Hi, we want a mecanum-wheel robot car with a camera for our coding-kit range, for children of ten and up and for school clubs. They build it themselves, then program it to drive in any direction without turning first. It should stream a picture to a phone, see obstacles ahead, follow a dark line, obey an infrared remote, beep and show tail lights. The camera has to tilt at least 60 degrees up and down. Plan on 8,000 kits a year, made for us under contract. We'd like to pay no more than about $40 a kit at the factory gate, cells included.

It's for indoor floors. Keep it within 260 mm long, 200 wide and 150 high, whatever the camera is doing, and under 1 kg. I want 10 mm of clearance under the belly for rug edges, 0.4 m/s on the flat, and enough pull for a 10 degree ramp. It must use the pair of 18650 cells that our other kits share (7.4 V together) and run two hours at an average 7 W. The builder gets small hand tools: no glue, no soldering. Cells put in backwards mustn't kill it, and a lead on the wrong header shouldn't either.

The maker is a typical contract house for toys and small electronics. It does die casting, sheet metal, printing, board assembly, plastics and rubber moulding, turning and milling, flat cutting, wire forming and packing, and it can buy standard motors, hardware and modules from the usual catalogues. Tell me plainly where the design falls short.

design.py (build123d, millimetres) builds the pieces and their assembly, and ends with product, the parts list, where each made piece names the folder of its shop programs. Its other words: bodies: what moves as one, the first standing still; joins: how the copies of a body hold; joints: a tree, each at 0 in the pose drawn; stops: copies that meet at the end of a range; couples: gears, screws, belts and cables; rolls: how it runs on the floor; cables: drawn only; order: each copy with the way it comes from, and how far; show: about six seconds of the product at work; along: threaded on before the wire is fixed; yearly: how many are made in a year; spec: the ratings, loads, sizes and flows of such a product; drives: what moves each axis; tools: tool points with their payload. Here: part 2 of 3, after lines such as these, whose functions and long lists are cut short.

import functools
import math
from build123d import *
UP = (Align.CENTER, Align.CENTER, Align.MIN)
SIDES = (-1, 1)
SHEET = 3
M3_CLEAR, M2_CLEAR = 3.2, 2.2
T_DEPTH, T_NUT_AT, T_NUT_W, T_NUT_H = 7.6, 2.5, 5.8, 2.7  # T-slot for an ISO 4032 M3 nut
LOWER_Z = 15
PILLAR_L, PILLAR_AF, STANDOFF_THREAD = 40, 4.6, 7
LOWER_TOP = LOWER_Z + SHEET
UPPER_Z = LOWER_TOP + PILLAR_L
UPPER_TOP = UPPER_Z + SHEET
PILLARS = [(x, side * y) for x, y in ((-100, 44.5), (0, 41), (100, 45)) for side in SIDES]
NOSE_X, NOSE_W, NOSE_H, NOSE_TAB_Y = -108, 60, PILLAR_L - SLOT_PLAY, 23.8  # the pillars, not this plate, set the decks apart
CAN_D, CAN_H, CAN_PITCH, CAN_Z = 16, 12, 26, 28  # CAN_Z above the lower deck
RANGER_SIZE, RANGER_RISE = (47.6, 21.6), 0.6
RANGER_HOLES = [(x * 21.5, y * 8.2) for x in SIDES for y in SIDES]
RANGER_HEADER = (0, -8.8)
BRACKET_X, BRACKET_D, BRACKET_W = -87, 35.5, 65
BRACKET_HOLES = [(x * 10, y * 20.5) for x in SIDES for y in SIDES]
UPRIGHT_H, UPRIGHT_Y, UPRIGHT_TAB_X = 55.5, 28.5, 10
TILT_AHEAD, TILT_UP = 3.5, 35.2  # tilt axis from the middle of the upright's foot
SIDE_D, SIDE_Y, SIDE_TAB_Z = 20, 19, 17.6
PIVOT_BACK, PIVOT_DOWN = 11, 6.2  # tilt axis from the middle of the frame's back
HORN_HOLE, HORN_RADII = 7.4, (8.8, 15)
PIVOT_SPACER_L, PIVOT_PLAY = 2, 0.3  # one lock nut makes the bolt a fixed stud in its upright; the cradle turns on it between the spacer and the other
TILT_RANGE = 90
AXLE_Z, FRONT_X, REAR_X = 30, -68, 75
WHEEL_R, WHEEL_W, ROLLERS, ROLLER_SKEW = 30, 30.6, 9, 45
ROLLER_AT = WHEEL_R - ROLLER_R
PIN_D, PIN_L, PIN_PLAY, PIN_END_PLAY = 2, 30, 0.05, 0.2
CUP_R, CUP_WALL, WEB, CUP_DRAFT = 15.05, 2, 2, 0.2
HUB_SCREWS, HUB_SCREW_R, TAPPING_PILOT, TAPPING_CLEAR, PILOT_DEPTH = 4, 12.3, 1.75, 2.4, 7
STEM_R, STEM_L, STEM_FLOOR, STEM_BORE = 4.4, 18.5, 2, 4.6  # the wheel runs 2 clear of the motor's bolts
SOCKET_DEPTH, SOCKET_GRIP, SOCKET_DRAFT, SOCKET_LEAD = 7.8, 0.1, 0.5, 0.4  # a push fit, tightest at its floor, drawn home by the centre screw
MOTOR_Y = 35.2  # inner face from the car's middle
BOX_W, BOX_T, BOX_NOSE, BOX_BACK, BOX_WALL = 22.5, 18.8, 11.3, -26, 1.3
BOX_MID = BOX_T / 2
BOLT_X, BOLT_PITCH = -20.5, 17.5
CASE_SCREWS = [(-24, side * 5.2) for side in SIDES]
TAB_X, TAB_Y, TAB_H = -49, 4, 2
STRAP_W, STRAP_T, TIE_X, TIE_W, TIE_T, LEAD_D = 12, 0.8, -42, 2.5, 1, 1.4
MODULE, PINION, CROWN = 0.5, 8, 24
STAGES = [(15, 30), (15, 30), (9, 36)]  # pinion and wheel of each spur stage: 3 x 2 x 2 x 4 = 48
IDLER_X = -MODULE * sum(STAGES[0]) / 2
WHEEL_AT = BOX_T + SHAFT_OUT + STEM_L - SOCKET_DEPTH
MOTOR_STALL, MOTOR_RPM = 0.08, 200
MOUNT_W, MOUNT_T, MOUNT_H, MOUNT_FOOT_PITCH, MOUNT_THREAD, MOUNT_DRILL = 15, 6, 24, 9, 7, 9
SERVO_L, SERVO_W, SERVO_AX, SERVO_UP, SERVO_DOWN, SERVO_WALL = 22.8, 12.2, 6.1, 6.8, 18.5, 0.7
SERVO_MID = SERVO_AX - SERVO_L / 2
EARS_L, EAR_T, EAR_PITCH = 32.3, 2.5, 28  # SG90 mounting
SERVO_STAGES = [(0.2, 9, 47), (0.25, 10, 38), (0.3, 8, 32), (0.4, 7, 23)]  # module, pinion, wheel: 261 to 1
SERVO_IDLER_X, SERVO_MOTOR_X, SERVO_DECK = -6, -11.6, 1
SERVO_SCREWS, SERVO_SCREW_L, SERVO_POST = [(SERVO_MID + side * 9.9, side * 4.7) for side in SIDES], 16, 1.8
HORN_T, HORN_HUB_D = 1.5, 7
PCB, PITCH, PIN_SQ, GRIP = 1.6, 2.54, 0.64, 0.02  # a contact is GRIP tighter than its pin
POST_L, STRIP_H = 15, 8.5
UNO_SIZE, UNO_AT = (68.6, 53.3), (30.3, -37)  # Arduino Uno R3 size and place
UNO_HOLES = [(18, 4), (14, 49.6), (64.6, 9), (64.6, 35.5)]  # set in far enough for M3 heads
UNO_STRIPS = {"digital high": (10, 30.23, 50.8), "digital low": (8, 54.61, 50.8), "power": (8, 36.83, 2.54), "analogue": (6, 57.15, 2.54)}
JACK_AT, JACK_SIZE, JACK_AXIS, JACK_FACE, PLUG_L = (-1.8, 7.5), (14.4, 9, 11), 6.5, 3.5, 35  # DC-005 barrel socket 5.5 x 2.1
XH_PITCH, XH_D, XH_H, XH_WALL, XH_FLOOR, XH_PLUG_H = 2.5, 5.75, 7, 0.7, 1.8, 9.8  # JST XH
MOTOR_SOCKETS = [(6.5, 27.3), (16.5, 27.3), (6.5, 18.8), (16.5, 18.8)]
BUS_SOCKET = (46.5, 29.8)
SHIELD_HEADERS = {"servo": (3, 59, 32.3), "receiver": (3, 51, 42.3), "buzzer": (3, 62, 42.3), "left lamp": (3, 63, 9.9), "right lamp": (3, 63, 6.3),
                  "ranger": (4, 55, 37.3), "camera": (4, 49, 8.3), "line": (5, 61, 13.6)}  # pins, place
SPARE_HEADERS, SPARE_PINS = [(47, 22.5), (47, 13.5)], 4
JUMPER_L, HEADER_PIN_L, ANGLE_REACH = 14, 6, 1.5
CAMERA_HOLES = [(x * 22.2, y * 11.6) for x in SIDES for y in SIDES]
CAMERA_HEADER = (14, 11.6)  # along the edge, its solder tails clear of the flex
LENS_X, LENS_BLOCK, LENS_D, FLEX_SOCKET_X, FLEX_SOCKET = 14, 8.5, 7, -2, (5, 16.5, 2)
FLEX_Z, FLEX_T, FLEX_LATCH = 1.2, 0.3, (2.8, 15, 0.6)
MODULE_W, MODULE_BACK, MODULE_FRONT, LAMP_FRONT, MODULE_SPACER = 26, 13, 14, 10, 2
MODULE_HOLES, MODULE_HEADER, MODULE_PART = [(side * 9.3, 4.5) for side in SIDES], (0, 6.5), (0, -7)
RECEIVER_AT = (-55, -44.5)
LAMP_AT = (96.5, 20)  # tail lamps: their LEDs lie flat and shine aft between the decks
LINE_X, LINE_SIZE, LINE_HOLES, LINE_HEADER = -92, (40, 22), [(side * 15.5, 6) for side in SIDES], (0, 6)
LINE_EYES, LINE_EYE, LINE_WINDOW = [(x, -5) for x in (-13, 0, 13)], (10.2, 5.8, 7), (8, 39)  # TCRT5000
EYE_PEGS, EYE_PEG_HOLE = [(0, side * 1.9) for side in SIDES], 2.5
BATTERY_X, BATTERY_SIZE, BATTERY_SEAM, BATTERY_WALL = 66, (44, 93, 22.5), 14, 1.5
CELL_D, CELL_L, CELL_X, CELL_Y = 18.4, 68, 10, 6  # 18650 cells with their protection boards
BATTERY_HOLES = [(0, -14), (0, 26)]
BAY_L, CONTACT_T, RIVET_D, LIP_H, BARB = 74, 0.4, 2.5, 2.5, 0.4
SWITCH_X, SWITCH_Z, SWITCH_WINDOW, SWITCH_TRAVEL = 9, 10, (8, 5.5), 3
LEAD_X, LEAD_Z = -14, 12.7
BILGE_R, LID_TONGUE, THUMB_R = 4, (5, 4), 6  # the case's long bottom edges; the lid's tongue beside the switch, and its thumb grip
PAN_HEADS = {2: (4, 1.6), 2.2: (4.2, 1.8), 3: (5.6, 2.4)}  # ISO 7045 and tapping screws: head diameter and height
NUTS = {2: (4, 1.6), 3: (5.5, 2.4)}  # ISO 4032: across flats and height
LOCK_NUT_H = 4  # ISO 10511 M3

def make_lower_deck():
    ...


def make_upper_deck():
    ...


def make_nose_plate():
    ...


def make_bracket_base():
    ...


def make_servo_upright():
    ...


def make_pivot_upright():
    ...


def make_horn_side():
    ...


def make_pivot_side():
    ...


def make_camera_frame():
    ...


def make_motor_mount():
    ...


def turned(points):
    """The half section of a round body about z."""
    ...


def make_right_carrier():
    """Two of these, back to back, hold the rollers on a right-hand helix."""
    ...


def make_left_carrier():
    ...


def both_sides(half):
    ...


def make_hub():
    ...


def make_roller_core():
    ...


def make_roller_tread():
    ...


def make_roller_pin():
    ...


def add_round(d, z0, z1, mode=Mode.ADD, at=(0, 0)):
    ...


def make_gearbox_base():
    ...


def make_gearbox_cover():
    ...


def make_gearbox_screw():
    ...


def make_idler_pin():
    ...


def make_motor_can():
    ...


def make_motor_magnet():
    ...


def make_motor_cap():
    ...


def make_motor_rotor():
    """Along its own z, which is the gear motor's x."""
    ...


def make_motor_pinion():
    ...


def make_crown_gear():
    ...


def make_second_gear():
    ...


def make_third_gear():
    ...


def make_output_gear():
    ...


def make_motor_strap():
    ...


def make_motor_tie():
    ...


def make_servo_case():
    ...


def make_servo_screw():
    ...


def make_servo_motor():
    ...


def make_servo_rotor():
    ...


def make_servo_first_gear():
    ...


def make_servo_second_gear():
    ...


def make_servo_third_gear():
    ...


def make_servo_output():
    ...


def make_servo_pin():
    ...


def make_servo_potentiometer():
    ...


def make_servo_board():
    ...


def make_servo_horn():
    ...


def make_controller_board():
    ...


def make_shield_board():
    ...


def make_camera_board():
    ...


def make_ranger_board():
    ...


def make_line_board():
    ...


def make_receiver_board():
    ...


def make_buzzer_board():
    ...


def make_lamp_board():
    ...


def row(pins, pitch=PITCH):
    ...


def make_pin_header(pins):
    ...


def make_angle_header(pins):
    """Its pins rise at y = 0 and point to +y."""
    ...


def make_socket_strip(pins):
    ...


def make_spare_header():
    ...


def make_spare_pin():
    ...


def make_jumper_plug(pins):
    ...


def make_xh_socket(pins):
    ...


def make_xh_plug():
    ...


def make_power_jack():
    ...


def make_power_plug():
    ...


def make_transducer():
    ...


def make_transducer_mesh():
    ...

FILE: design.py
def make_camera_module():
    with BuildPart() as camera:
        Box(LENS_BLOCK, LENS_BLOCK, 4.2, align=UP)
        add_round(LENS_D, 4.2, 7)
        chamfer(camera.edges().group_by(Axis.Z)[-1], 0.5)
        add_round(3, 6.2, 7, Mode.SUBTRACT)
    return camera.part


def make_camera_lens():
    with BuildPart() as lens:
        add_round(3, 6.2, 6.8)
    return lens.part


def make_camera_flex():
    tail = FLEX_SOCKET_X - LENS_X
    with BuildPart() as flex:
        with BuildSketch(Plane.XY.offset(FLEX_Z)):
            Polygon(*both_sides([(tail, 6.2), (tail + 3, 6.2), (tail + 4, 3.6), (-LENS_BLOCK / 2, 3.6)]), align=None)
        extrude(amount=FLEX_T)
    return flex.part


def make_flex_socket():
    with BuildPart() as socket:
        Box(*FLEX_SOCKET, align=UP)
        with Locations((0, 0, FLEX_Z)):
            Box(FLEX_SOCKET[0], 12.4, FLEX_T, align=(Align.MIN, Align.CENTER, Align.MIN), mode=Mode.SUBTRACT)
        add(make_flex_latch(), mode=Mode.SUBTRACT)
    return socket.part


def make_flex_latch():
    with BuildPart() as latch:
        with Locations((0.3, 0, FLEX_Z + FLEX_T)):
            Box(*FLEX_LATCH, align=(Align.MIN, Align.CENTER, Align.MIN))
    return latch.part


def make_receiver_shield():
    """Looks to -y."""
    with BuildPart() as shield:
        with Locations(*row(3)):
            Box(0.6, 0.5, 1.5, align=UP)
        with Locations((0, 0, 1.5)):
            Box(6.6, 4.6, 7.6, align=UP)
        fillet(shield.edges().group_by(Axis.Z)[-1].filter_by(Axis.Y), 1)
        with Locations((0, 0.2, 5.4)):
            Box(5.2, 3.6, 5.2, mode=Mode.SUBTRACT)
        with BuildSketch(Plane.XZ.offset(1.5)):
            with Locations((0, 5.4)):
                Rectangle(5.2, 5.2)
                Rectangle(9, 0.6, rotation=45, mode=Mode.SUBTRACT)
                Rectangle(9, 0.6, rotation=-45, mode=Mode.SUBTRACT)
        extrude(amount=1, mode=Mode.SUBTRACT)
    return shield.part


def make_receiver_eye():
    with BuildPart() as eye:
        with Locations((0, 0.2, 5.4)):
            Box(5.2, 3.6, 5.2)
    return eye.part


def make_line_eye():
    with BuildPart() as eye:
        Box(*LINE_EYE[:2], LINE_EYE[2] - 1.5, align=UP)
        Box(1.2, LINE_EYE[1], LINE_EYE[2], align=UP)
        for side in SIDES:
            add_round(3, 0, LINE_EYE[2] - 0.3, at=(side * 2.4, 0))
        for peg in EYE_PEGS:
            add_round(EYE_PEG_HOLE - 0.5, -PCB - 0.6, 0, at=peg)
    return eye.part


# ================================================================ battery box, bought
def add_tray(inset, z0, z1, mode=Mode.ADD):
    with BuildSketch(Plane.XY.offset(z0)) as outline:
        RectangleRounded(BATTERY_SIZE[0] - 2 * inset, BATTERY_SIZE[1] - 2 * inset, max(2 - inset, 0.5))
    extrude(outline.sketch, z1 - z0, mode=mode)


def trough(inset):
    """The case's cross section, with its round bottom edges."""
    with BuildSketch(Plane.XZ) as section:
        with Locations((0, inset)):
            RectangleRounded(BATTERY_SIZE[0] - 2 * inset, 2 * BATTERY_SIZE[2], BILGE_R - inset, align=(Align.CENTER, Align.MIN))
    return section.sketch


def add_tongue(grow, mode):
    with Locations((0, -BATTERY_SIZE[1] / 2, BATTERY_SEAM + 0.5)):
        Box(LID_TONGUE[0] + 2 * grow, BATTERY_WALL / 2 - 0.1 + grow / 3, LID_TONGUE[1] + 0.5 + grow, align=(Align.CENTER, Align.MIN, Align.MAX), mode=mode)


def add_barbs(grow, mode):
    """Ridges on the long sides of the box's lip, ramped from above, which the lid's skirt snaps over."""
    x, z = BATTERY_SIZE[0] / 2 - BATTERY_WALL / 2, BATTERY_SEAM + 0.8
    with BuildSketch(Plane.XZ) as section:
        for side in SIDES:
            Polygon(*[(side * u, v) for u, v in ((x - 0.3, z), (x + BARB + grow, z), (x + BARB + grow, z + 0.3 + grow), (x - 0.3, z + 1.6))][::side], align=None)
    extrude(section.sketch, 6 + grow, both=True, mode=mode)


def make_battery_case():
    near = -BATTERY_SIZE[1] / 2
    with BuildPart() as case:
        add_tray(0, 0, BATTERY_SEAM)
        fillet(case.edges().group_by(Axis.Z)[0], 1.2)
        add_tray(BATTERY_WALL / 2, BATTERY_SEAM, BATTERY_SEAM + LIP_H)
        add_barbs(0, Mode.ADD)
        extrude(trough(BATTERY_WALL), BATTERY_SIZE[1] / 2 - BATTERY_WALL, both=True, mode=Mode.SUBTRACT)
        with Locations(*[(0, CELL_Y + side * (BAY_L + BATTERY_WALL) / 2, 0.5) for side in SIDES]):
            Box(BATTERY_SIZE[0] - 2, BATTERY_WALL, BATTERY_SEAM + 1.5, align=UP)
        with Locations(*[(0, CELL_Y + side * 12, 0.5) for side in SIDES]):
            Box(BATTERY_SIZE[0] - 2, BATTERY_WALL, CELL_Z - 1, align=UP)  # saddles
        with BuildSketch(Plane.XZ.offset(-CELL_Y)):
            with Locations(*[(side * CELL_X, CELL_Z) for side in SIDES]):
                Circle(CELL_D / 2 + 0.05)
        extrude(amount=CELL_L / 2, both=True, mode=Mode.SUBTRACT)
        with Locations((SWITCH_X, near + 3.5, SWITCH_Z)):
            Box(SWITCH_WINDOW[0] + 4, 6, SWITCH_WINDOW[1] + 2)  # slide switch
        with Locations((SWITCH_X, near, SWITCH_Z)):
            Box(SWITCH_WINDOW[0], 8, SWITCH_WINDOW[1], mode=Mode.SUBTRACT)
            with Locations((0, 3.5)):
                Box(SWITCH_WINDOW[0], 1, SWITCH_WINDOW[1] + 1, mode=Mode.SUBTRACT)  # groove for the knob's flange
        with BuildSketch(Plane.XZ.offset(-CELL_Y)):
            with Locations(*[(side * CELL_X, CELL_Z) for side in SIDES]):
                Circle(RIVET_D / 2)
        extrude(amount=BAY_L / 2 + BATTERY_WALL, both=True, mode=Mode.SUBTRACT)
        with Locations((LEAD_X, near, LEAD_Z)):
            Box(4.6, 5, 2.6, mode=Mode.SUBTRACT)
        add_tongue(0.2, Mode.SUBTRACT)
        extrude(trough(0), BATTERY_SIZE[1], both=True, mode=Mode.INTERSECT)
        with Locations(*BATTERY_HOLES):
            Hole(M3_CLEAR / 2)
    return case.part


def make_battery_lid():
    top = BATTERY_SIZE[2]
    with BuildPart() as lid:
        add_tray(0, BATTERY_SEAM + 0.2, top)
        fillet(lid.edges().group_by(Axis.Z)[-1], 1.2)
        add_tray(BATTERY_WALL, BATTERY_SEAM, top - BATTERY_WALL, Mode.SUBTRACT)
        add_tray(BATTERY_WALL / 2 - 0.05, BATTERY_SEAM, BATTERY_SEAM + LIP_H, Mode.SUBTRACT)
        add_barbs(0.05, Mode.SUBTRACT)
        add_tongue(0, Mode.ADD)
        with BuildSketch(Plane.XY.offset(top)):
            with Locations((0, BATTERY_SIZE[1] / 2 - 9)):
                RegularPolygon(THUMB_R, 3, rotation=90)
                with GridLocations(0, 2, 1, 3):
                    Rectangle(2 * THUMB_R, 0.7, mode=Mode.SUBTRACT)  # ribs
        extrude(amount=-0.4, mode=Mode.SUBTRACT)
    return lid.part


def make_battery_knob():
    with BuildPart() as knob:
        Box(SWITCH_WINDOW[0] - SWITCH_TRAVEL, 3.6, SWITCH_WINDOW[1] - 0.2)
        with Locations((0, 1.4)):
            Box(SWITCH_WINDOW[0] - SWITCH_TRAVEL, 0.8, SWITCH_WINDOW[1] + 0.8)
        with Locations((-1.2, -1.8, 0), (1.2, -1.8, 0)):
            Box(0.8, 1, SWITCH_WINDOW[1], mode=Mode.SUBTRACT)
    return knob.part


def contact(d, reach):
    """A plate riveted to the bay's end wall, with what stands out from it along z."""
    with BuildPart() as plate:
        Box(10, 10, CONTACT_T, align=UP)
        with Locations((0, 0, CONTACT_T)):
            Cone(d / 2, 2.2, reach - CONTACT_T, align=UP)
        add_round(RIVET_D, -BATTERY_WALL, 0)
        add_round(2 * RIVET_D, -BATTERY_WALL - CONTACT_T, -BATTERY_WALL)
    return plate.part


def make_plus_contact():
    return contact(6, 1.5)


def make_minus_contact():
    return contact(9, BAY_L - CELL_L - 1.5)  # conical spring, squeezed from 10 long


def make_cell():
    with BuildPart() as cell:
        add_round(CELL_D, 0, CELL_L - 1.2)
        chamfer(cell.edges().filter_by(GeomType.CIRCLE), 0.4)
        add_round(6.6, 0, CELL_L)
    return cell.part


# ================================================================ fasteners
def cross_recess(top, span):
    for turn in (0, 90):
        with Locations(Location((0, 0, top), (0, 0, turn))):
            Box(span, span / 4.5, span * 0.9, mode=Mode.SUBTRACT)


def make_screw(d, length):
    head, high = PAN_HEADS[d]
    point = 0.8 * d if d == 2.2 else 0.12 * d
    with BuildPart() as screw:
        add_round(head, 0, high)
        fillet(screw.edges().group_by(Axis.Z)[-1], high * 0.55)
        revolve(turned([(0, -length), (max(d / 2 - point, 0.2), -length), (d / 2, point - length), (d / 2, 0), (0, 0)]), Axis.Z)
        cross_recess(high, d)
    return screw.part


def add_hexagon(flats, height):
    """Flats across y, corners turned off at both ends."""
    corner = flats / math.sqrt(3)
    with BuildSketch() as hexagon:
        RegularPolygon(corner, 6)
    extrude(hexagon.sketch, height)
    revolve(turned([(0, 0), (flats * 0.49, 0), (corner + 0.1, flats / 15), (corner + 0.1, height - flats / 15), (flats * 0.49, height), (0, height)]), Axis.Z, mode=Mode.INTERSECT)


def make_nut(d):
    with BuildPart() as nut:
        add_hexagon(*NUTS[d])
        Hole(d / 2)
    return nut.part


def make_lock_nut():
    with BuildPart() as nut:
        add_hexagon(*NUTS[3])
        add_round(5.2, NUTS[3][1], LOCK_NUT_H)
        fillet(nut.edges().group_by(Axis.Z)[-1], 0.5)
        Hole(1.5)
    return nut.part


def make_standoff(length):
    with BuildPart() as standoff:
        add_hexagon(PILLAR_AF, length)
        for z in (0, length - STANDOFF_THREAD):
            add_round(3, z, z + STANDOFF_THREAD, Mode.SUBTRACT)
    return standoff.part


def make_spacer(d, length):
    with BuildPart() as spacer:
        add_round(d, 0, length)
        Hole(M3_CLEAR / 2)
    return spacer.part


# ================================================================ where things sit
def seat(origin, x_dir, z_dir):
    return Location(Plane(origin=origin, x_dir=x_dir, z_dir=z_dir))


def lift(z):
    return Pos(0, 0, z)


def level(place, z):
    """Straight above or below that place, at height z."""
    return Pos(place.position.X, place.position.Y, z)


OVER = Rot(180, 0, 0)
X, Y, Z = Vector(1, 0, 0), Vector(0, 1, 0), Vector(0, 0, 1)

# name, axle, side, hand of the rollers, angle at which the wheel stands
CORNERS = [("front left", FRONT_X, -1, 1, -9), ("front right", FRONT_X, 1, -1, -5), ("rear left", REAR_X, -1, -1, 5), ("rear right", REAR_X, 1, 1, 10)]
MOTORS = [seat((x, side * MOTOR_Y, AXLE_Z), X * math.copysign(1, x), Y * side) for _, x, side, _, _ in CORNERS]
THIRD_TURNS = -STAGES[2][1] / STAGES[2][0]  # for one turn of the wheel
SECOND_TURNS = -THIRD_TURNS * STAGES[1][1] / STAGES[1][0]
CROWN_TURNS = -SECOND_TURNS * STAGES[0][1] / STAGES[0][0]
ROTOR_TURNS = -CROWN_TURNS * CROWN / PINION


def geared(axis, turns):
    return [motor * axis * Rot(0, 0, turns * corner[4]) for motor, corner in zip(MOTORS, CORNERS)]


OUTPUTS, SECONDS = geared(Pos(), 1), geared(Pos(), SECOND_TURNS)
THIRDS, CROWNS = geared(Pos(IDLER_X, 0), THIRD_TURNS), geared(Pos(IDLER_X, 0), CROWN_TURNS)
ROTORS = geared(seat((0, 0, BOX_MID), -Z, X), ROTOR_TURNS)
WHEELS = [output * lift(WHEEL_AT) for output in OUTPUTS]
ROLLER_SEATS = [wheel * Rot(0, 0, k * 360 / ROLLERS) * Pos(ROLLER_AT, 0) * Rot(-corner[3] * ROLLER_SKEW, 0, 0) for wheel, corner in zip(WHEELS, CORNERS) for k in range(ROLLERS)]
MOUNTS = [level(motor * Pos(BOLT_X, 0, -MOUNT_T / 2), LOWER_TOP) for motor in MOTORS]
MOUNT_BOLTS = [AXLE_Z - LOWER_TOP + side * BOLT_PITCH / 2 for side in SIDES]
MOUNT_FEET = [mount * Pos(side * MOUNT_FOOT_PITCH / 2, 0) for mount in MOUNTS for side in SIDES]
BOLTS = [motor * Pos(BOLT_X, side * BOLT_PITCH / 2) for motor in MOTORS for side in SIDES]

NOSE = seat((NOSE_X, 0, LOWER_TOP), Y, X)
RANGER = NOSE * Pos(0, CAN_Z + RANGER_RISE, SHEET)
CANS = [RANGER * Pos(side * CAN_PITCH / 2, -RANGER_RISE) * OVER for side in SIDES]
LINE = Pos(LINE_X, 0, LOWER_TOP + MODULE_SPACER) * Rot(0, 0, -90)
LINE_FIXINGS = [LINE * Pos(hole) for hole in LINE_HOLES]

BRACKET = Pos(BRACKET_X, 0, UPPER_TOP)
BRACKET_FIXINGS = [BRACKET * Pos(hole) for hole in BRACKET_HOLES]
UPRIGHTS = [BRACKET * seat((0, side * UPRIGHT_Y + SHEET / 2, SHEET), X, -Y) for side in SIDES]
TILT = Vector(BRACKET_X - TILT_AHEAD, 0, UPPER_TOP + SHEET + TILT_UP)
SERVO = seat(TILT - Y * (UPRIGHT_Y + SHEET / 2 + EAR_T), Z, Y)
SERVO_EARS = [SERVO * Pos(SERVO_MID + side * EAR_PITCH / 2, 0) for side in SIDES]
HORN_Z = UPRIGHT_Y - SIDE_Y + SHEET + EAR_T
FRAME = seat(TILT + Vector(-PIVOT_BACK, 0, PIVOT_DOWN), Z, -X)
CRADLE_SIDES = [FRAME * seat((0, side * SIDE_Y - SHEET / 2, 0), X, Y) for side in SIDES]
HORN_FIXINGS = [SERVO * Pos(side * HORN_RADII[1], 0, HORN_Z) for side in SIDES]
PIVOT = seat(TILT + Y * (UPRIGHT_Y + SHEET / 2), Z, Y)
CAMERA = FRAME * lift(-PCB)
T_JOINTS = [plate * seat((0, 0, SHEET / 2), Z, Y) for plate in UPRIGHTS + CRADLE_SIDES]

CONTROLLER = Pos(*UNO_AT, UPPER_TOP + POST_L) * Rot(0, 0, 90)
SHIELD = CONTROLLER * lift(PCB + STRIP_H + PITCH)
POSTS = [level(CONTROLLER * Pos(hole), UPPER_TOP) for hole in UNO_HOLES]
JACK = CONTROLLER * Pos(*JACK_AT, PCB)
POWER_PLUG = JACK * seat((0, 0, JACK_AXIS), Z, -X)
MOTOR_PLUGS = [SHIELD * Pos(*place, PCB) for place in MOTOR_SOCKETS]

RECEIVER = Pos(*RECEIVER_AT, UPPER_TOP + MODULE_SPACER)
BUZZER = Pos(RECEIVER_AT[0], -RECEIVER_AT[1], UPPER_TOP + MODULE_SPACER) * Rot(0, 0, 180)
LAMPS = [seat((LAMP_AT[0], side * LAMP_AT[1], UPPER_Z - MODULE_SPACER), -Y, -Z) for side in SIDES]
MODULES = [RECEIVER, BUZZER, *LAMPS]
MODULE_FIXINGS = [module * Pos(hole) for module in MODULES for hole in MODULE_HOLES]
ANGLE_Z = PITCH / 2 + 0.4
ANGLE_PLUG = seat((0, ANGLE_REACH + PITCH, ANGLE_Z), X, Y)
ANGLE_HEADERS = [module * Pos(*MODULE_HEADER, PCB) for module in MODULES]
LINE_PINS = LINE * Pos(*LINE_HEADER, PCB)
SHIELD_PINS = {name: SHIELD * Pos(x, y, PCB) for name, (_, x, y) in SHIELD_HEADERS.items()}
RANGER_PINS = RANGER * Pos(*RANGER_HEADER, PCB)
CAMERA_PINS = CAMERA * Pos(CAMERA_HEADER) * OVER
PLUGS_3 = [SHIELD_PINS[name] * lift(PITCH) for name, header in SHIELD_HEADERS.items() if header[0] == 3] + [header * ANGLE_PLUG for header in ANGLE_HEADERS]
PLUGS_4 = [header * lift(PITCH) for header in (SHIELD_PINS["ranger"], SHIELD_PINS["camera"], RANGER_PINS, CAMERA_PINS)]
PLUGS_5 = [SHIELD_PINS["line"] * lift(PITCH), LINE_PINS * ANGLE_PLUG]

BATTERY = Pos(BATTERY_X, 0, UPPER_TOP)
BATTERY_FIXINGS = [BATTERY * Pos(hole) for hole in BATTERY_HOLES]
CELL_Z = BATTERY_SIZE[2] / 2
BAYS = [BATTERY * seat((side * CELL_X, CELL_Y - side * BAY_L / 2, CELL_Z), X, Y * side) for side in SIDES]  # from the minus end
KNOB = BATTERY * Pos(SWITCH_X - SWITCH_TRAVEL / 2, 2.1 - BATTERY_SIZE[1] / 2, SWITCH_Z)

# Each fastener's +z is the way that it comes from. The small boards' screw heads lie outside the decks, where a straight driver reaches them.
MODULE_STACK = PCB + MODULE_SPACER + SHEET
LINE_BOLTS = [level(place, LOWER_Z) * OVER for place in LINE_FIXINGS]
MODULE_BOLTS = [level(place, max(place.position.Z + PCB, UPPER_TOP)) for place in MODULE_FIXINGS]
HUB_FIXINGS = [wheel * Rot(0, 0, (k + 0.5) * 360 / HUB_SCREWS) * Pos(HUB_SCREW_R, 0, -WEB) * OVER for wheel in WHEELS for k in range(HUB_SCREWS)]
FASTENERS = {
    "Screw M3x6": {"controller": [post * lift(POST_L + PCB) for post in POSTS]},
    "Screw M3x8": {"pillar foot": [Pos(*pillar, LOWER_Z) * OVER for pillar in PILLARS], "pillar head": [Pos(*pillar, UPPER_TOP) for pillar in PILLARS],
                   "mount": [level(foot, LOWER_Z) * OVER for foot in MOUNT_FEET], "post": [level(post, UPPER_Z) * OVER for post in POSTS],
                   "battery": [place * lift(BATTERY_WALL) for place in BATTERY_FIXINGS]},
    "Screw M3x10": {"T-slot": [joint * lift(-SHEET) * OVER for joint in T_JOINTS], "bracket": [place * lift(-SHEET) * OVER for place in BRACKET_FIXINGS],
                    "line": LINE_BOLTS, "module": MODULE_BOLTS},
    "Screw M3x18": {"pivot": [PIVOT]},
    "Screw M3x30": {"motor": [bolt * lift(BOX_T) for bolt in BOLTS]},
    "Screw M2x8": {"ranger": [RANGER * Pos(*hole, -SHEET) * OVER for hole in RANGER_HOLES], "camera": [FRAME * Pos(*hole, SHEET) for hole in CAMERA_HOLES],
                   "servo": [ear * OVER for ear in SERVO_EARS], "horn": [place * lift(-SHEET) * OVER for place in HORN_FIXINGS]},
    "Tapping screw": {"hub": HUB_FIXINGS, "axle": [wheel * lift(SOCKET_DEPTH + STEM_FLOOR - STEM_L) for wheel in WHEELS]},
    "Horn screw": {"spline": [SERVO * lift(HORN_Z + HORN_T)]},
    "Nut M3": {"T-slot": [joint * lift(T_NUT_AT) for joint in T_JOINTS], "bracket": [place * lift(SHEET) for place in BRACKET_FIXINGS],
               "battery": [place * lift(-SHEET) * OVER for place in BATTERY_FIXINGS],
               "line": [bolt * lift(-MODULE_STACK) * OVER for bolt in LINE_BOLTS], "module": [bolt * lift(-MODULE_STACK) * OVER for bolt in MODULE_BOLTS]},
    "Nut M2": {"ranger": [RANGER * Pos(*hole, PCB) for hole in RANGER_HOLES], "camera": [CAMERA * Pos(hole) * OVER for hole in CAMERA_HOLES],
               "servo": [ear * lift(EAR_T + SHEET) * Rot(0, 0, 90) for ear in SERVO_EARS], "horn": [place * lift(HORN_T) for place in HORN_FIXINGS]},
    "Lock nut": {"pivot": [seat(TILT + Y * (SIDE_Y - SHEET / 2 - PIVOT_PLAY), Z, -Y)], "motor": [bolt * lift(-MOUNT_T) * OVER for bolt in BOLTS],
                 "stud": [PIVOT * lift(-SHEET) * OVER]},
    "Board spacer": {"line": [place * OVER for place in LINE_FIXINGS], "module": [place * OVER for place in MODULE_FIXINGS]},
}


def at(places, piece):
    return [place * piece for place in places]


def seats(piece):
    return [place for places in FASTENERS[piece].values() for place in places]


def carrier_seats(hand):
    return [wheel * side for wheel, corner in zip(WHEELS, CORNERS) if corner[3] == hand for side in (OVER, Pos())]


def strip_seats(board, pins):
    return [board * Pos(x, y) for count, x, y in UNO_STRIPS.values() if count == pins]


def header_seats(pins):
    return [SHIELD_PINS[name] for name, header in SHIELD_HEADERS.items() if header[0] == pins]


if __name__ == "__main__":
    assembly = Compound(children=[
        lift(LOWER_Z) * make_lower_deck(),  # Lower deck-1
        lift(UPPER_Z) * make_upper_deck(),  # Upper deck-1
        *at([Pos(*pillar, LOWER_TOP) for pillar in PILLARS], make_standoff(PILLAR_L)),  # Pillar
        NOSE * make_nose_plate(),  # Nose plate-1
        BRACKET * make_bracket_base(),  # Bracket base-1
        UPRIGHTS[0] * make_servo_upright(),  # Servo upright-1
        UPRIGHTS[1] * make_pivot_upright(),  # Pivot upright-1
        CRADLE_SIDES[0] * make_horn_side(),  # Horn side-1
        CRADLE_SIDES[1] * make_pivot_side(),  # Pivot side-1
        FRAME * make_camera_frame(),  # Camera frame-1
        PIVOT * lift(-SHEET - LOCK_NUT_H - PIVOT_SPACER_L) * make_spacer(7, PIVOT_SPACER_L),  # Pivot spacer-1
        *at(MOUNTS, make_motor_mount()),  # Motor mount
        *at(carrier_seats(1), make_right_carrier()),  # Right carrier
        *at(carrier_seats(-1), make_left_carrier()),  # Left carrier
        *at(WHEELS, make_hub()),  # Hub
        *at(ROLLER_SEATS, make_roller_core()),  # Roller core
        *at(ROLLER_SEATS, make_roller_tread()),  # Roller tread
        *at([place * lift(-PIN_L / 2) for place in ROLLER_SEATS], make_roller_pin()),  # Roller pin
        *at(MOTORS, make_gearbox_base()),  # Gearbox base
        *at(MOTORS, make_gearbox_cover()),  # Gearbox cover
        *at([motor * Pos(*place, BOX_T) for motor in MOTORS for place in CASE_SCREWS], make_gearbox_screw()),  # Gearbox screw
        *at([motor * Pos(IDLER_X, 0) for motor in MOTORS], make_idler_pin()),  # Idler pin
        *at(MOTORS, make_motor_can()),  # Motor can
        *at([motor * side for motor in MOTORS for side in (Pos(), lift(BOX_T) * OVER)], make_motor_magnet()),  # Motor magnet
        *at(MOTORS, make_motor_cap()),  # Motor cap
        *at(MOTORS, make_motor_strap()),  # Motor strap

        *at(MOTORS, make_motor_tie()),  # Motor tie
        *at(ROTORS, make_motor_rotor()),  # Motor rotor
        *at(ROTORS, make_motor_pinion()),  # Motor pinion
        *at(CROWNS, make_crown_gear()),  # Crown gear
        *at(SECONDS, make_second_gear()),  # Second gear
        *at(THIRDS, make_third_gear()),  # Third gear
        *at(OUTPUTS, make_output_gear()),  # Output gear
        SERVO * make_servo_case(),  # Servo case-1
        *at([SERVO * Pos(*place, -SERVO_DOWN) * OVER for place in SERVO_SCREWS], make_servo_screw()),  # Servo screw
        SERVO * Pos(SERVO_MOTOR_X, 0) * make_servo_motor(),  # Servo motor-1
        SERVO * Pos(SERVO_MOTOR_X, 0) * make_servo_rotor(),  # Servo rotor-1
        SERVO * Pos(SERVO_IDLER_X, 0) * make_servo_pin(),  # Servo pin-1
        SERVO * Pos(SERVO_IDLER_X, 0) * make_servo_first_gear(),  # Servo first gear-1
        SERVO * make_servo_second_gear(),  # Servo second gear-1
        SERVO * Pos(SERVO_IDLER_X, 0) * make_servo_third_gear(),  # Servo third gear-1
        SERVO * make_servo_output(),  # Servo output-1
        SERVO * make_servo_potentiometer(),  # Servo potentiometer-1
        SERVO * make_servo_board(),  # Servo board-1
        SERVO * make_servo_horn(),  # Servo horn-1
        *at(POSTS, make_standoff(POST_L)),  # Post
        CONTROLLER * make_controller_board(),  # Controller board-1
        JACK * make_power_jack(),  # Power jack-1
        POWER_PLUG * make_power_plug(),  # Power plug-1
        *at(strip_seats(CONTROLLER * lift(PCB), 6), make_socket_strip(6)),  # Socket strip 6
        *at(strip_seats(CONTROLLER * lift(PCB), 8), make_socket_strip(8)),  # Socket strip 8
        *at(strip_seats(CONTROLLER * lift(PCB), 10), make_socket_strip(10)),  # Socket strip 10
        SHIELD * make_shield_board(),  # Shield board-1
        *at([place * OVER for place in strip_seats(SHIELD, 6)], make_pin_header(6)),  # Pin header 6
        *at([place * OVER for place in strip_seats(SHIELD, 8)], make_pin_header(8)),  # Pin header 8
        *at([place * OVER for place in strip_seats(SHIELD, 10)], make_pin_header(10)),  # Pin header 10
        *at(header_seats(3), make_pin_header(3)),  # Pin header 3
        *at(header_seats(4) + [RANGER_PINS, CAMERA_PINS], make_pin_header(4)),  # Pin header 4
        *at(header_seats(5), make_pin_header(5)),  # Pin header 5
        *at([SHIELD * Pos(*place, PCB) for place in SPARE_HEADERS], make_spare_header()),  # Spare header
        *at([SHIELD * Pos(*place, PCB) * Pos(pin) for place in SPARE_HEADERS for pin in row(SPARE_PINS)], make_spare_pin()),  # Spare pin
        *at(MOTOR_PLUGS, make_xh_socket(2)),  # White socket 2
        SHIELD * Pos(*BUS_SOCKET, PCB) * make_xh_socket(4),  # White socket 4-1
        *at(MOTOR_PLUGS, make_xh_plug()),  # Motor plug
        *at(PLUGS_3, make_jumper_plug(3)),  # Jumper plug 3
        *at(PLUGS_4, make_jumper_plug(4)),  # Jumper plug 4
        *at(PLUGS_5, make_jumper_plug(5)),  # Jumper plug 5
        CAMERA * make_camera_board(),  # Camera board-1
        FRAME * Pos(LENS_X, 0) * make_camera_module(),  # Camera module-1
        FRAME * Pos(LENS_X, 0) * make_camera_lens(),  # Camera lens-1
        FRAME * Pos(LENS_X, 0) * make_camera_flex(),  # Camera flex-1
        FRAME * Pos(FLEX_SOCKET_X, 0) * make_flex_socket(),  # Flex socket-1
        FRAME * Pos(FLEX_SOCKET_X, 0) * make_flex_latch(),  # Flex latch-1
        RANGER * make_ranger_board(),  # Ranger board-1
        *at(CANS, make_transducer()),  # Transducer
        *at(CANS, make_transducer_mesh()),  # Transducer mesh
        LINE * make_line_board(),  # Line board-1
        *at([LINE * Pos(eye) * OVER for eye in LINE_EYES], make_line_eye()),  # Line eye
        LINE_PINS * make_angle_header(5),  # Angle header 5-1
        RECEIVER * make_receiver_board(),  # Receiver board-1
        RECEIVER * Pos(*MODULE_PART, PCB) * make_receiver_shield(),  # Receiver shield-1
        RECEIVER * Pos(*MODULE_PART, PCB) * make_receiver_eye(),  # Receiver eye-1
        BUZZER * make_buzzer_board(),  # Buzzer board-1
        *at(LAMPS, make_lamp_board()),  # Lamp board
        *at(ANGLE_HEADERS, make_angle_header(3)),  # Angle header 3
        BATTERY * make_battery_case(),  # Battery case-1
        BATTERY * make_battery_lid(),  # Battery lid-1
        KNOB * make_battery_knob(),  # Battery switch knob-1
        *at(BAYS, make_minus_contact()),  # Minus contact
        *at([bay * lift(BAY_L) * OVER for bay in BAYS], make_plus_contact()),  # Plus contact
        *at([bay * lift(BAY_L - CELL_L - 1.5) for bay in BAYS], make_cell()),  # Cell
        *at(seats("Screw M3x6"), make_screw(3, 6)),  # Screw M3x6
        *at(seats("Screw M3x8"), make_screw(3, 8)),  # Screw M3x8
        *at(seats("Screw M3x10"), make_screw(3, 10)),  # Screw M3x10
        *at(seats("Screw M3x18"), make_screw(3, 18)),  # Screw M3x18
        *at(seats("Screw M3x30"), make_screw(3, 30)),  # Screw M3x30
        *at(seats("Screw M2x8"), make_screw(2, 8)),  # Screw M2x8
        *at(seats("Tapping screw"), make_screw(2.2, 9.5)),  # Tapping screw
        *at(seats("Horn screw"), make_screw(2.2, 6.5)),  # Horn screw
        *at(seats("Nut M3"), make_nut(3)),  # Nut M3
        *at(seats("Nut M2"), make_nut(2)),  # Nut M2
        *at(seats("Lock nut"), make_lock_nut()),  # Lock nut
        *at(seats("Board spacer"), make_spacer(6, MODULE_SPACER)),  # Board spacer
    ])


# ================================================================ the product
def xyz(v):
    return [round(c, 3) for c in v]


def axis_of(place):
    return xyz(place.z_axis.direction)


def named(piece, *numbers):
    return [f"{piece}-{n}" for n in numbers]


def ones(*pieces):
    return [f"{piece}-1" for piece in pieces]


def fasteners(piece, use, which=slice(None)):
    """Names and places of the copies that serve that use."""
    uses = [(name, place) for name, places in FASTENERS[piece].items() for place in places]
    return [(f"{piece}-{k + 1}", place) for k, (name, place) in enumerate(uses) if name == use][which]


def names(piece, use, which=slice(None)):
    return [name for name, _ in fasteners(piece, use, which)]


def put(copies, way=None, travel=30):
    step = {"put": [copies] if isinstance(copies, str) else copies}
    return step if way is None else {**step, "from": xyz(way), "travel": travel}


def fasten(piece, use, which=slice(None), travel=12):
    return put(names(piece, use, which), axis_of(fasteners(piece, use, which)[0][1]), travel)


def group(name, *steps):
    return {"group": name, "steps": list(steps)}


def made(folder, material, finish):
    return {"folder": folder, "material": material, "finish": finish}


def bought(name, material, finish, grams, **more):
    return {"bought": name, "material": material, "finish": finish, "grams": grams, **more}


def standoff(length, grams):
    ends = [(0, STANDOFF_THREAD), (length, length - STANDOFF_THREAD)]
    return bought(f"hexagon standoff M3 x {length}, female-female, {PILLAR_AF} across flats, brass", "brass", "brass", grams,
                  threads=[{"male": False, "d": 3, "pitch": 0.5, "from": [0, 0, a], "to": [0, 0, b]} for a, b in ends])


GEAR_MOTOR = "TT gear motor with 1:48 gearbox, 3-6 V, 1 A stall, 200 rpm, shaft on both sides"
SERVO_UNIT = "hobby servo micro 9 g, plastic gearbox, 5 V, 0.18 N m, 180 deg"
BATTERY_UNIT = "battery holder with switch 2 x 18650, 93 x 44 x 22.5, 7.4 V 5 A"
CAMERA_UNIT = "camera module OV3660, 3 megapixels, 24-way flex"
FLEX_UNIT = "flat cable socket, 24 ways, 0.5 mm pitch"
BLUE, YELLOW, BLACK, WHITE = "#1565c0 plastic", "#fbbf17 plastic", "black plastic", "white plastic"
PLATES = ["Lower deck", "Upper deck", "Nose plate", "Bracket base", "Servo upright", "Pivot upright", "Horn side", "Pivot side", "Camera frame"]
BOARDS = ["Controller board", "Shield board", "Camera board", "Ranger board", "Line board", "Receiver board", "Buzzer board", "Lamp board"]
MOTOR_PARTS = {"Gearbox base": ("abs", "#f5d722 plastic", 3.6), "Gearbox cover": ("abs", "#f5d722 plastic", 3.6), "Gearbox screw": ("steel", "zinc steel", 0.3),
               "Idler pin": ("steel", "steel", 0.4), "Motor can": ("steel", "zinc steel", 6.2), "Motor magnet": ("ferrite", "dark grey paint", 2),
               "Motor cap": ("nylon", BLACK, 1), "Motor strap": ("pvc", "clear", 0.6), "Motor rotor": ("steel and copper", "copper", 6.5),
               "Motor pinion": ("acetal", WHITE, 0.1), "Crown gear": ("acetal", WHITE, 0.5), "Second gear": ("acetal", WHITE, 0.7),
               "Third gear": ("acetal", WHITE, 0.5), "Output gear": ("acetal", WHITE, 1.6)}
SERVO_PARTS = {"Servo case": ("pc", "#1440ff clear plastic", 2.4), "Servo motor": ("steel", "zinc steel", 3), "Servo rotor": ("steel and copper", "copper", 1.4),
               "Servo pin": ("steel", "steel", 0.06), "Servo first gear": ("acetal", WHITE, 0.1), "Servo second gear": ("acetal", WHITE, 0.1),
               "Servo third gear": ("acetal", WHITE, 0.15), "Servo output": ("acetal", WHITE, 0.4), "Servo potentiometer": ("nylon", "green plastic", 0.6),
               "Servo board": ("FR4", "green plastic", 0.6), "Servo screw": ("steel", "nickel", 0.1)}

PIECES = {
    **{name: made(name.lower().replace(" ", "_"), "PC", "#101012 plastic") for name in PLATES},
    **{name: made(name.lower().replace(" ", "_"), "FR4", BLACK) for name in BOARDS},
    "Motor mount": made("motor_mount", "aluminium 6061-T6", "aluminium"),
    "Right carrier": made("right_carrier", "ABS", YELLOW), "Left carrier": made("left_carrier", "ABS", YELLOW),
    "Hub": made("hub", "ABS", BLACK), "Roller core": made("roller_core", "PA6", BLACK), "Roller tread": made("roller_tread", "TPE", "black rubber"),
    "Roller pin": bought(f"plain toy axle {PIN_D} x {PIN_L}, drawn steel wire, nickel plated", "steel", "nickel", 0.74),
    **{name: bought(GEAR_MOTOR, *look) for name, look in MOTOR_PARTS.items()},
    **{name: bought(SERVO_UNIT, *look) for name, look in SERVO_PARTS.items()},
    "Servo horn": bought("double servo horn, 21 teeth, 34 long", "acetal", WHITE, 0.5),
    "Motor tie": bought("cable tie 2.5 x 100, nylon, 80 N", "nylon", WHITE, 0.3, flexible=True),
    "Pillar": standoff(PILLAR_L, 5.4), "Post": standoff(POST_L, 1.6),
    "Pivot spacer": bought(f"round spacer M3 x {PIVOT_SPACER_L}, bore 3.2, outside 7, nylon", "nylon", WHITE, 0.07),
    "Board spacer": bought("round spacer M3 x 2, bore 3.2, outside 6, nylon", "nylon", BLACK, 0.05),
    "Power jack": bought("DC barrel socket DC-005, 5.5 x 2.1, for boards, 24 V 5 A", "pbt", BLACK, 1.5),
    "Power plug": bought("DC barrel plug 5.5 x 2.1, 5 A, moulded on the battery lead", "pvc", "black rubber", 4),
    **{f"Socket strip {n}": bought(f"blue socket strip 1x{n}, 2.54 mm pitch, 8.5 mm high, 3 A", "pbt", BLUE, round(0.08 * n, 2)) for n in (6, 8, 10)},
    **{f"Pin header {n}": bought(f"blue pin strip 1x{n}, 2.54 mm pitch, straight, 3 A", "brass", BLUE, round(0.06 * n, 2)) for n in (3, 4, 5, 6, 8, 10)},
    **{f"Angle header {n}": bought(f"pin header 1x{n}, 2.54 mm pitch, right angle", "brass", BLUE, round(0.07 * n, 2)) for n in (3, 5)},
    **{f"Jumper plug {n}": bought(f"jumper lead plug 1x{n}, 2.54 mm pitch, with crimp contacts", "pbt", BLACK, round(0.12 * n, 2)) for n in (3, 4, 5)},
    "Spare header": bought("pin header 1x4, 2.54 mm pitch, gold pins", "pbt", BLUE, 0.1),
    "Spare pin": bought("pin header 1x4, 2.54 mm pitch, gold pins", "brass", "brass", 0.04),
    **{f"White socket {n}": bought(f"JST XH board socket, {n} pins, 3 A", "nylon", WHITE, round(0.14 * n, 2)) for n in (2, 4)},
    "Motor plug": bought("JST XH plug, 2 pins, 3 A, with crimp contacts", "nylon", WHITE, 0.3),
    "Camera module": bought(CAMERA_UNIT, "pc", BLACK, 0.6), "Camera lens": bought(CAMERA_UNIT, "glass", "clear", 0.02),
    "Camera flex": bought(CAMERA_UNIT, "polyimide", "#b5622a plastic", 0.05, flexible=True),
    "Flex socket": bought(FLEX_UNIT, "lcp", "#efe9dc plastic", 0.25), "Flex latch": bought(FLEX_UNIT, "nylon", "#3a3a44 plastic", 0.05),
    "Transducer": bought("ultrasonic transducer 40 kHz, 16 x 12", "aluminium", "aluminium", 1.8),
    "Transducer mesh": bought("ultrasonic transducer 40 kHz, 16 x 12", "steel", "dark grey paint", 0.1),
    "Line eye": bought("reflective infrared sensor TCRT5000", "pc", BLACK, 0.3),
    "Receiver shield": bought("infrared receiver 38 kHz in a metal shield", "steel", "nickel", 0.3),
    "Receiver eye": bought("infrared receiver 38 kHz in a metal shield", "epoxy", BLACK, 0.15),
    "Battery case": bought(BATTERY_UNIT, "abs", "#1c1c1e plastic", 17), "Battery switch knob": bought(BATTERY_UNIT, "abs", BLACK, 0.1),
    "Minus contact": bought(BATTERY_UNIT, "spring steel", "nickel", 0.7), "Plus contact": bought(BATTERY_UNIT, "steel", "nickel", 0.4),
    "Battery lid": bought("snap-on lid, 93 x 44, sold with the holder", "abs", "#1c1c1e plastic", 9),
    "Cell": bought("CELL 18650 lithium-ion, 3.7 V 2200 mAh, with protection circuit and PTC thermistor", "steel", "blue plastic", 45),
    **{f"Screw M{size}": {"bought": f"ISO7045 M{size}"} for size in ("3x6", "3x8", "3x10", "3x18", "3x30", "2x8")},
    "Tapping screw": {"bought": "TAPPING 2.2x9.5"}, "Horn screw": {"bought": "TAPPING 2.2x6.5"},
    "Nut M3": {"bought": "ISO4032 M3"}, "Nut M2": {"bought": "ISO4032 M2"}, "Lock nut": {"bought": "ISO10511 M3"},
}

BODIES, JOINTS, COUPLES, DRIVES, JOINS, TYRES, MOTOR_STEPS, WHEEL_STEPS = {"chassis": ["Lower deck-1"]}, [], [], [], [], [], [], []


def hinge(name, on, place, copies, **more):
    BODIES[name] = copies
    JOINTS.append({"name": name, "type": "hinge", "on": on, "moves": name, "at": xyz(place.position), "axis": axis_of(place), **more})


def gear_train(driven, output, train):
    """From the output back to the motor: each gear's name, place, copies, and turns for one of the gear before it."""
    for name, place, copies, ratio in train:
        hinge(name, "chassis", place, copies)
        COUPLES.append({"follows": name, "drive": driven, "ratio": ratio, "between": [copies[0], output]})
        driven, output = name, copies[0]


for i, (corner, _, side, hand, _) in enumerate(CORNERS):
    n, wheel, out, pair = i + 1, f"{corner} wheel", Y * side, slice(2 * i, 2 * i + 2)
    rollers = range(i * ROLLERS + 1, n * ROLLERS + 1)
    inner, outer = named("Right carrier" if hand > 0 else "Left carrier", i // 2 * 2 + 1, i // 2 * 2 + 2)
    hub_screws, axle_screw = slice(i * HUB_SCREWS, n * HUB_SCREWS), slice(i, n)
    hinge(wheel, "chassis", WHEELS[i], [f"Hub-{n}", inner, outer, f"Output gear-{n}", *named("Roller pin", *rollers),
                                        *names("Tapping screw", "hub", hub_screws), *names("Tapping screw", "axle", axle_screw)])
    for k in rollers:
        hinge(f"roller {k}", wheel, ROLLER_SEATS[k - 1], [f"Roller core-{k}", f"Roller tread-{k}"])
        JOINS.append([f"Roller tread-{k}", f"Roller core-{k}", "overmould"])
        # The tread is moulded round its core, not slid onto it
        WHEEL_STEPS.append(group(f"roller {k}", put(f"Roller core-{k}"), put(f"Roller tread-{k}", axis_of(ROLLER_SEATS[k - 1])), put(f"Roller pin-{k}", axis_of(ROLLER_SEATS[k - 1]))))
    gear_train(wheel, f"Output gear-{n}", [(f"{corner} third gear", THIRDS[i], [f"Third gear-{n}"], THIRD_TURNS),
                                           (f"{corner} second gear", SECONDS[i], [f"Second gear-{n}"], SECOND_TURNS / THIRD_TURNS),
                                           (f"{corner} crown gear", CROWNS[i], [f"Crown gear-{n}"], CROWN_TURNS / SECOND_TURNS),
                                           (f"{corner} rotor", ROTORS[i], [f"Motor pinion-{n}", f"Motor rotor-{n}"], ROTOR_TURNS / CROWN_TURNS)])
    DRIVES.append({"joint": wheel, "by": [f"Motor can-{n}", f"Motor rotor-{n}"], "rated": MOTOR_STALL / 4, "peak": MOTOR_STALL, "speed": 6 * MOTOR_RPM})
    TYRES.append([wheel, *named("Roller tread", *rollers)])
    JOINS += [[f"Motor tie-{n}", f"Motor can-{n}", "tie"], [f"Hub-{n}", f"Output gear-{n}", "press"]]
    unit = [copy for part in MOTOR_PARTS for copy in named(part, *((2 * n - 1, 2 * n) if part in ("Gearbox screw", "Motor magnet") else (n,)))]
    MOTOR_STEPS += [group(f"{corner} drive", put(unit), {"put": [f"Motor tie-{n}"], "in_place": "tied"}, put(f"Motor mount-{n}", -out),
                          fasten("Screw M3x30", "motor", pair, 35), fasten("Lock nut", "motor", pair)), put(f"@{corner} drive", Z)]
    WHEEL_STEPS += [group(wheel, put(inner), put([f"@roller {k}" for k in rollers], out), put(outer, out), put(f"Hub-{n}", out, 40), fasten("Tapping screw", "hub", hub_screws, 25)),
                    put(f"@{wheel}", out), fasten("Tapping screw", "axle", axle_screw, 35)]

hinge("camera tilt", "chassis", SERVO, [
    *ones("Camera frame", "Horn side", "Pivot side", "Servo output", "Servo horn", "Horn screw", "Camera board", "Camera module", "Camera lens", "Camera flex", "Flex socket", "Flex latch"),
    "Pin header 4-4", "Jumper plug 4-4", *names("Screw M3x10", "T-slot")[2:], *names("Nut M3", "T-slot")[2:],
    *[copy for piece in ("Screw M2x8", "Nut M2") for use in ("camera", "horn") for copy in names(piece, use)]], range=[-TILT_RANGE, TILT_RANGE])
gear_train("camera tilt", "Servo output-1", [(part.lower(), SERVO * Pos(x, 0), ones(part), -wheel / pinion) for (part, x), (_, pinion, wheel) in zip(
    [("Servo third gear", SERVO_IDLER_X), ("Servo second gear", 0), ("Servo first gear", SERVO_IDLER_X), ("Servo rotor", SERVO_MOTOR_X)], SERVO_STAGES[::-1])])
DRIVES.append({"joint": "camera tilt", "by": ones("Servo motor", "Servo rotor"), "rated": 0.06, "peak": 0.18, "speed": 500})
BODIES["switch knob"] = ["Battery switch knob-1"]
JOINTS.append({"name": "power switch", "type": "slide", "on": "chassis", "moves": "switch knob", "at": xyz(KNOB.position), "axis": xyz(X), "range": [0, SWITCH_TRAVEL],
               "holds_by": ones("Battery switch knob", "Battery case")})  # by the detent inside the box's slide switch

STRIPS = [("6", 1), ("8", 1), ("8", 2), ("10", 1)]
SPARES = [[f"Spare header-{k + 1}", *named("Spare pin", *range(k * SPARE_PINS + 1, (k + 1) * SPARE_PINS + 1))] for k in range(len(SPARE_HEADERS))]
# Each board with the way that its top faces, what is soldered on that side, and what on the other.
SOLDERED = {
    "Controller board-1": (Z, ["Power jack-1", *[f"Socket strip {pins}-{k}" for pins, k in STRIPS]], []),
    "Shield board-1": (Z, [*named("Pin header 3", 1, 2, 3, 4, 5), *named("Pin header 4", 1, 2), "Pin header 5-1", *named("White socket 2", 1, 2, 3, 4), "White socket 4-1", *SPARES],
                       [f"Pin header {pins}-{k}" for pins, k in STRIPS]),
    "Camera board-1": (-X, [ones("Flex socket", "Flex latch")], ["Pin header 4-4"]),
    "Ranger board-1": (X, ["Pin header 4-3"], [[f"Transducer-{k}", f"Transducer mesh-{k}"] for k in (1, 2)]),
    "Line board-1": (Z, ["Angle header 5-1"], named("Line eye", 1, 2, 3)),
    "Receiver board-1": (Z, ["Angle header 3-1", ones("Receiver shield", "Receiver eye")], []),
    "Buzzer board-1": (Z, ["Angle header 3-2"], []),
    "Lamp board-1": (-Z, ["Angle header 3-3"], []),
    "Lamp board-2": (-Z, ["Angle header 3-4"], []),
}
BOARD_STEPS = []
for board, (up, above, below) in SOLDERED.items():
    JOINS += [[part if isinstance(part, str) else part[0], board, "solder"] for part in above + below]
    BOARD_STEPS.append(group(board, put(board), *[put(part, up, 15) for part in above], *[put(part, -up, 15) for part in below]))
JOINS += [[pin, header, "press"] for header, *pins in SPARES for pin in pins]
JOINS += [[f"Pin header {pins}-{k}", f"Socket strip {pins}-{k}", "press"] for pins, k in STRIPS]
JOINS += [[f"Jumper plug 3-{k}", f"Pin header 3-{k}" if k <= 5 else f"Angle header 3-{k - 5}", "press"] for k in range(1, len(PLUGS_3) + 1)]
JOINS += [[f"{plug}-{k}", f"{socket}-{k}", "press"] for plug, socket in (("Jumper plug 4", "Pin header 4"), ("Motor plug", "White socket 2")) for k in (1, 2, 3, 4)]
JOINS += [["Jumper plug 5-1", "Pin header 5-1", "press"], ["Jumper plug 5-2", "Angle header 5-1", "press"], ["Power plug-1", "Power jack-1", "press"]]
JOINS += [["Camera module-1", "Camera board-1", "glue"], ["Battery lid-1", "Battery case-1", "snap"]]


def module_steps(k, board):
    pair, up = slice(2 * k, 2 * k + 2), SOLDERED[board][0]
    return [put(names("Board spacer", "module", pair), up, 8), put(f"@{board}", up), fasten("Screw M3x10", "module", pair), fasten("Nut M3", "module", pair),
            put(f"Jumper plug 3-{6 + k}", axis_of(PLUGS_3[5 + k]), 8)]


def t_joint(k):
    return put(names("Nut M3", "T-slot")[k], -Y * SIDES[k % 2] if k < 2 else Y * SIDES[k % 2], 5), fasten("Screw M3x10", "T-slot", slice(k, k + 1))


ORDER = [
    *BOARD_STEPS,
    group("nose", put("Nose plate-1"), put("@Ranger board-1", X), fasten("Screw M2x8", "ranger"), fasten("Nut M2", "ranger"), put("Jumper plug 4-3", X, 8)),
    group("horn side", put("Horn side-1"), put("Servo horn-1", Y), fasten("Screw M2x8", "horn"), fasten("Nut M2", "horn"), t_joint(2)[0]),
    group("camera", put("@Camera board-1"), put(ones("Camera module", "Camera lens", "Camera flex"), Z, 12), put("Camera frame-1", -X), fasten("Screw M2x8", "camera"),
          fasten("Nut M2", "camera"), put("Pivot side-1", X), *t_joint(3), put("Jumper plug 4-4", X, 8)),
    group("pivot", put("Pivot upright-1"), fasten("Screw M3x18", "pivot", travel=25), fasten("Lock nut", "stud", travel=20), put("Pivot spacer-1", -Y, 20)),
    group("bracket", put("Servo upright-1"), put([*ones(*SERVO_PARTS), "Servo screw-2"], -Y), fasten("Screw M2x8", "servo"), fasten("Nut M2", "servo"),
          put("@horn side", Y), fasten("Horn screw", "spline"), put("@camera", -X), t_joint(2)[1], put("@pivot", Y), fasten("Lock nut", "pivot", travel=8),
          put("Bracket base-1", -Z), *t_joint(0), *t_joint(1)),
    group("upper deck", put("Upper deck-1"), put("@bracket", Z), fasten("Screw M3x10", "bracket"), fasten("Nut M3", "bracket", travel=6),
          *module_steps(0, "Receiver board-1"), *module_steps(1, "Buzzer board-1"), *module_steps(2, "Lamp board-1"), *module_steps(3, "Lamp board-2"),
          put(named("Post", 1, 2, 3, 4), Z), fasten("Screw M3x8", "post"), put("@Controller board-1", Z), fasten("Screw M3x6", "controller"), put("@Shield board-1", Z),
          put([*ones("Battery case", "Battery switch knob"), *named("Minus contact", 1, 2), *named("Plus contact", 1, 2)], Z),
          fasten("Screw M3x8", "battery", travel=25), fasten("Nut M3", "battery", travel=4)),
    put("Lower deck-1"), *MOTOR_STEPS, fasten("Screw M3x8", "mount"),
    put(names("Board spacer", "line"), Z), put("@Line board-1", Z), fasten("Screw M3x10", "line"), fasten("Nut M3", "line"), put("Jumper plug 5-2", X, 8),
    put(named("Pillar", *range(1, len(PILLARS) + 1)), Z), fasten("Screw M3x8", "pillar foot"), put("@nose", Z),
    put("@upper deck", Z), fasten("Screw M3x8", "pillar head"),
    *WHEEL_STEPS,
    put([*named("Motor plug", 1, 2, 3, 4), *named("Jumper plug 3", 1, 2, 3, 4, 5), *named("Jumper plug 4", 1, 2), "Jumper plug 5-1"], Z, 15), put("Power plug-1", -Y, 15),
    put(named("Cell", 1, 2), Z), put("Battery lid-1", Z),
]


def ends(place, pins, height, pitch=PITCH, body="chassis"):
    """Where the wires leave a plug, and which way."""
    return body, [(place * Pos(*pin, height)).position for pin in row(pins, pitch)], place.z_axis.direction


def ribbon(colours, start, route, end, d=1.3):
    """Wires side by side along a route; over its last points the ribbon twists to suit the far plug."""
    (body, first, leave), (far_body, last, arrive) = start, end
    points = [sum(first, Vector()) / len(first), *map(Vector, route), sum(last, Vector()) / len(last)]
    ways = [((b - a).normalized() + (c - b).normalized()).normalized() for a, b, c in zip(points, points[1:], points[2:])]
    square = lambda v, way: (v - way * v.dot(way)).normalized()
    across = [first[-1] - first[0]]
    for way in ways:
        across.append(square(across[-1], way))
    twist = across[-1].get_signed_angle(square(last[-1] - last[0], ways[-1]), ways[-1])
    across = [v.rotate(Axis((0, 0, 0), way), twist * max(0, k + 5 - len(ways)) / 4) for k, (v, way) in enumerate(zip(across[1:], ways))]
    return [{"d": d, "finish": colour + " plastic", "through": [
        [body, xyz(first[k]), xyz(leave)], *[["chassis", xyz(p + v * offset), xyz(way)] for p, v, way in zip(points[1:], across, ways)], [far_body, xyz(last[k]), xyz(-arrive)]]}
        for k, (colour, (offset, _)) in enumerate(zip(colours, row(len(colours), d)))]


def jumper(colours, plug, route, far_plug, body="chassis"):
    return ribbon(colours, ends(plug, len(colours), JUMPER_L), route, ends(far_plug, len(colours), JUMPER_L, body=body))


def motor_lead(motor, route):
    """From its plug, under the tie that takes the pull, to the motor's tabs."""
    under_tie = MOTORS[motor] * seat((TIE_X, 0, -LEAD_D / 2), Y, X)
    wires = ribbon(["red", "black"], ends(MOTOR_PLUGS[motor], 2, XH_PLUG_H, XH_PITCH), route, ends(under_tie, 2, TIE_W / 2, 2 * TAB_Y), LEAD_D)
    body, tips, way = ends(under_tie, 2, TAB_X - TIE_X, 2 * TAB_Y)
    return [{**wire, "through": wire["through"] + [[body, xyz(tip), xyz(-way)]]} for wire, tip in zip(wires, tips)]


VIOLET, NAVY, RED = "#7a4a9c", "#2f4aa8", "#b8283c"
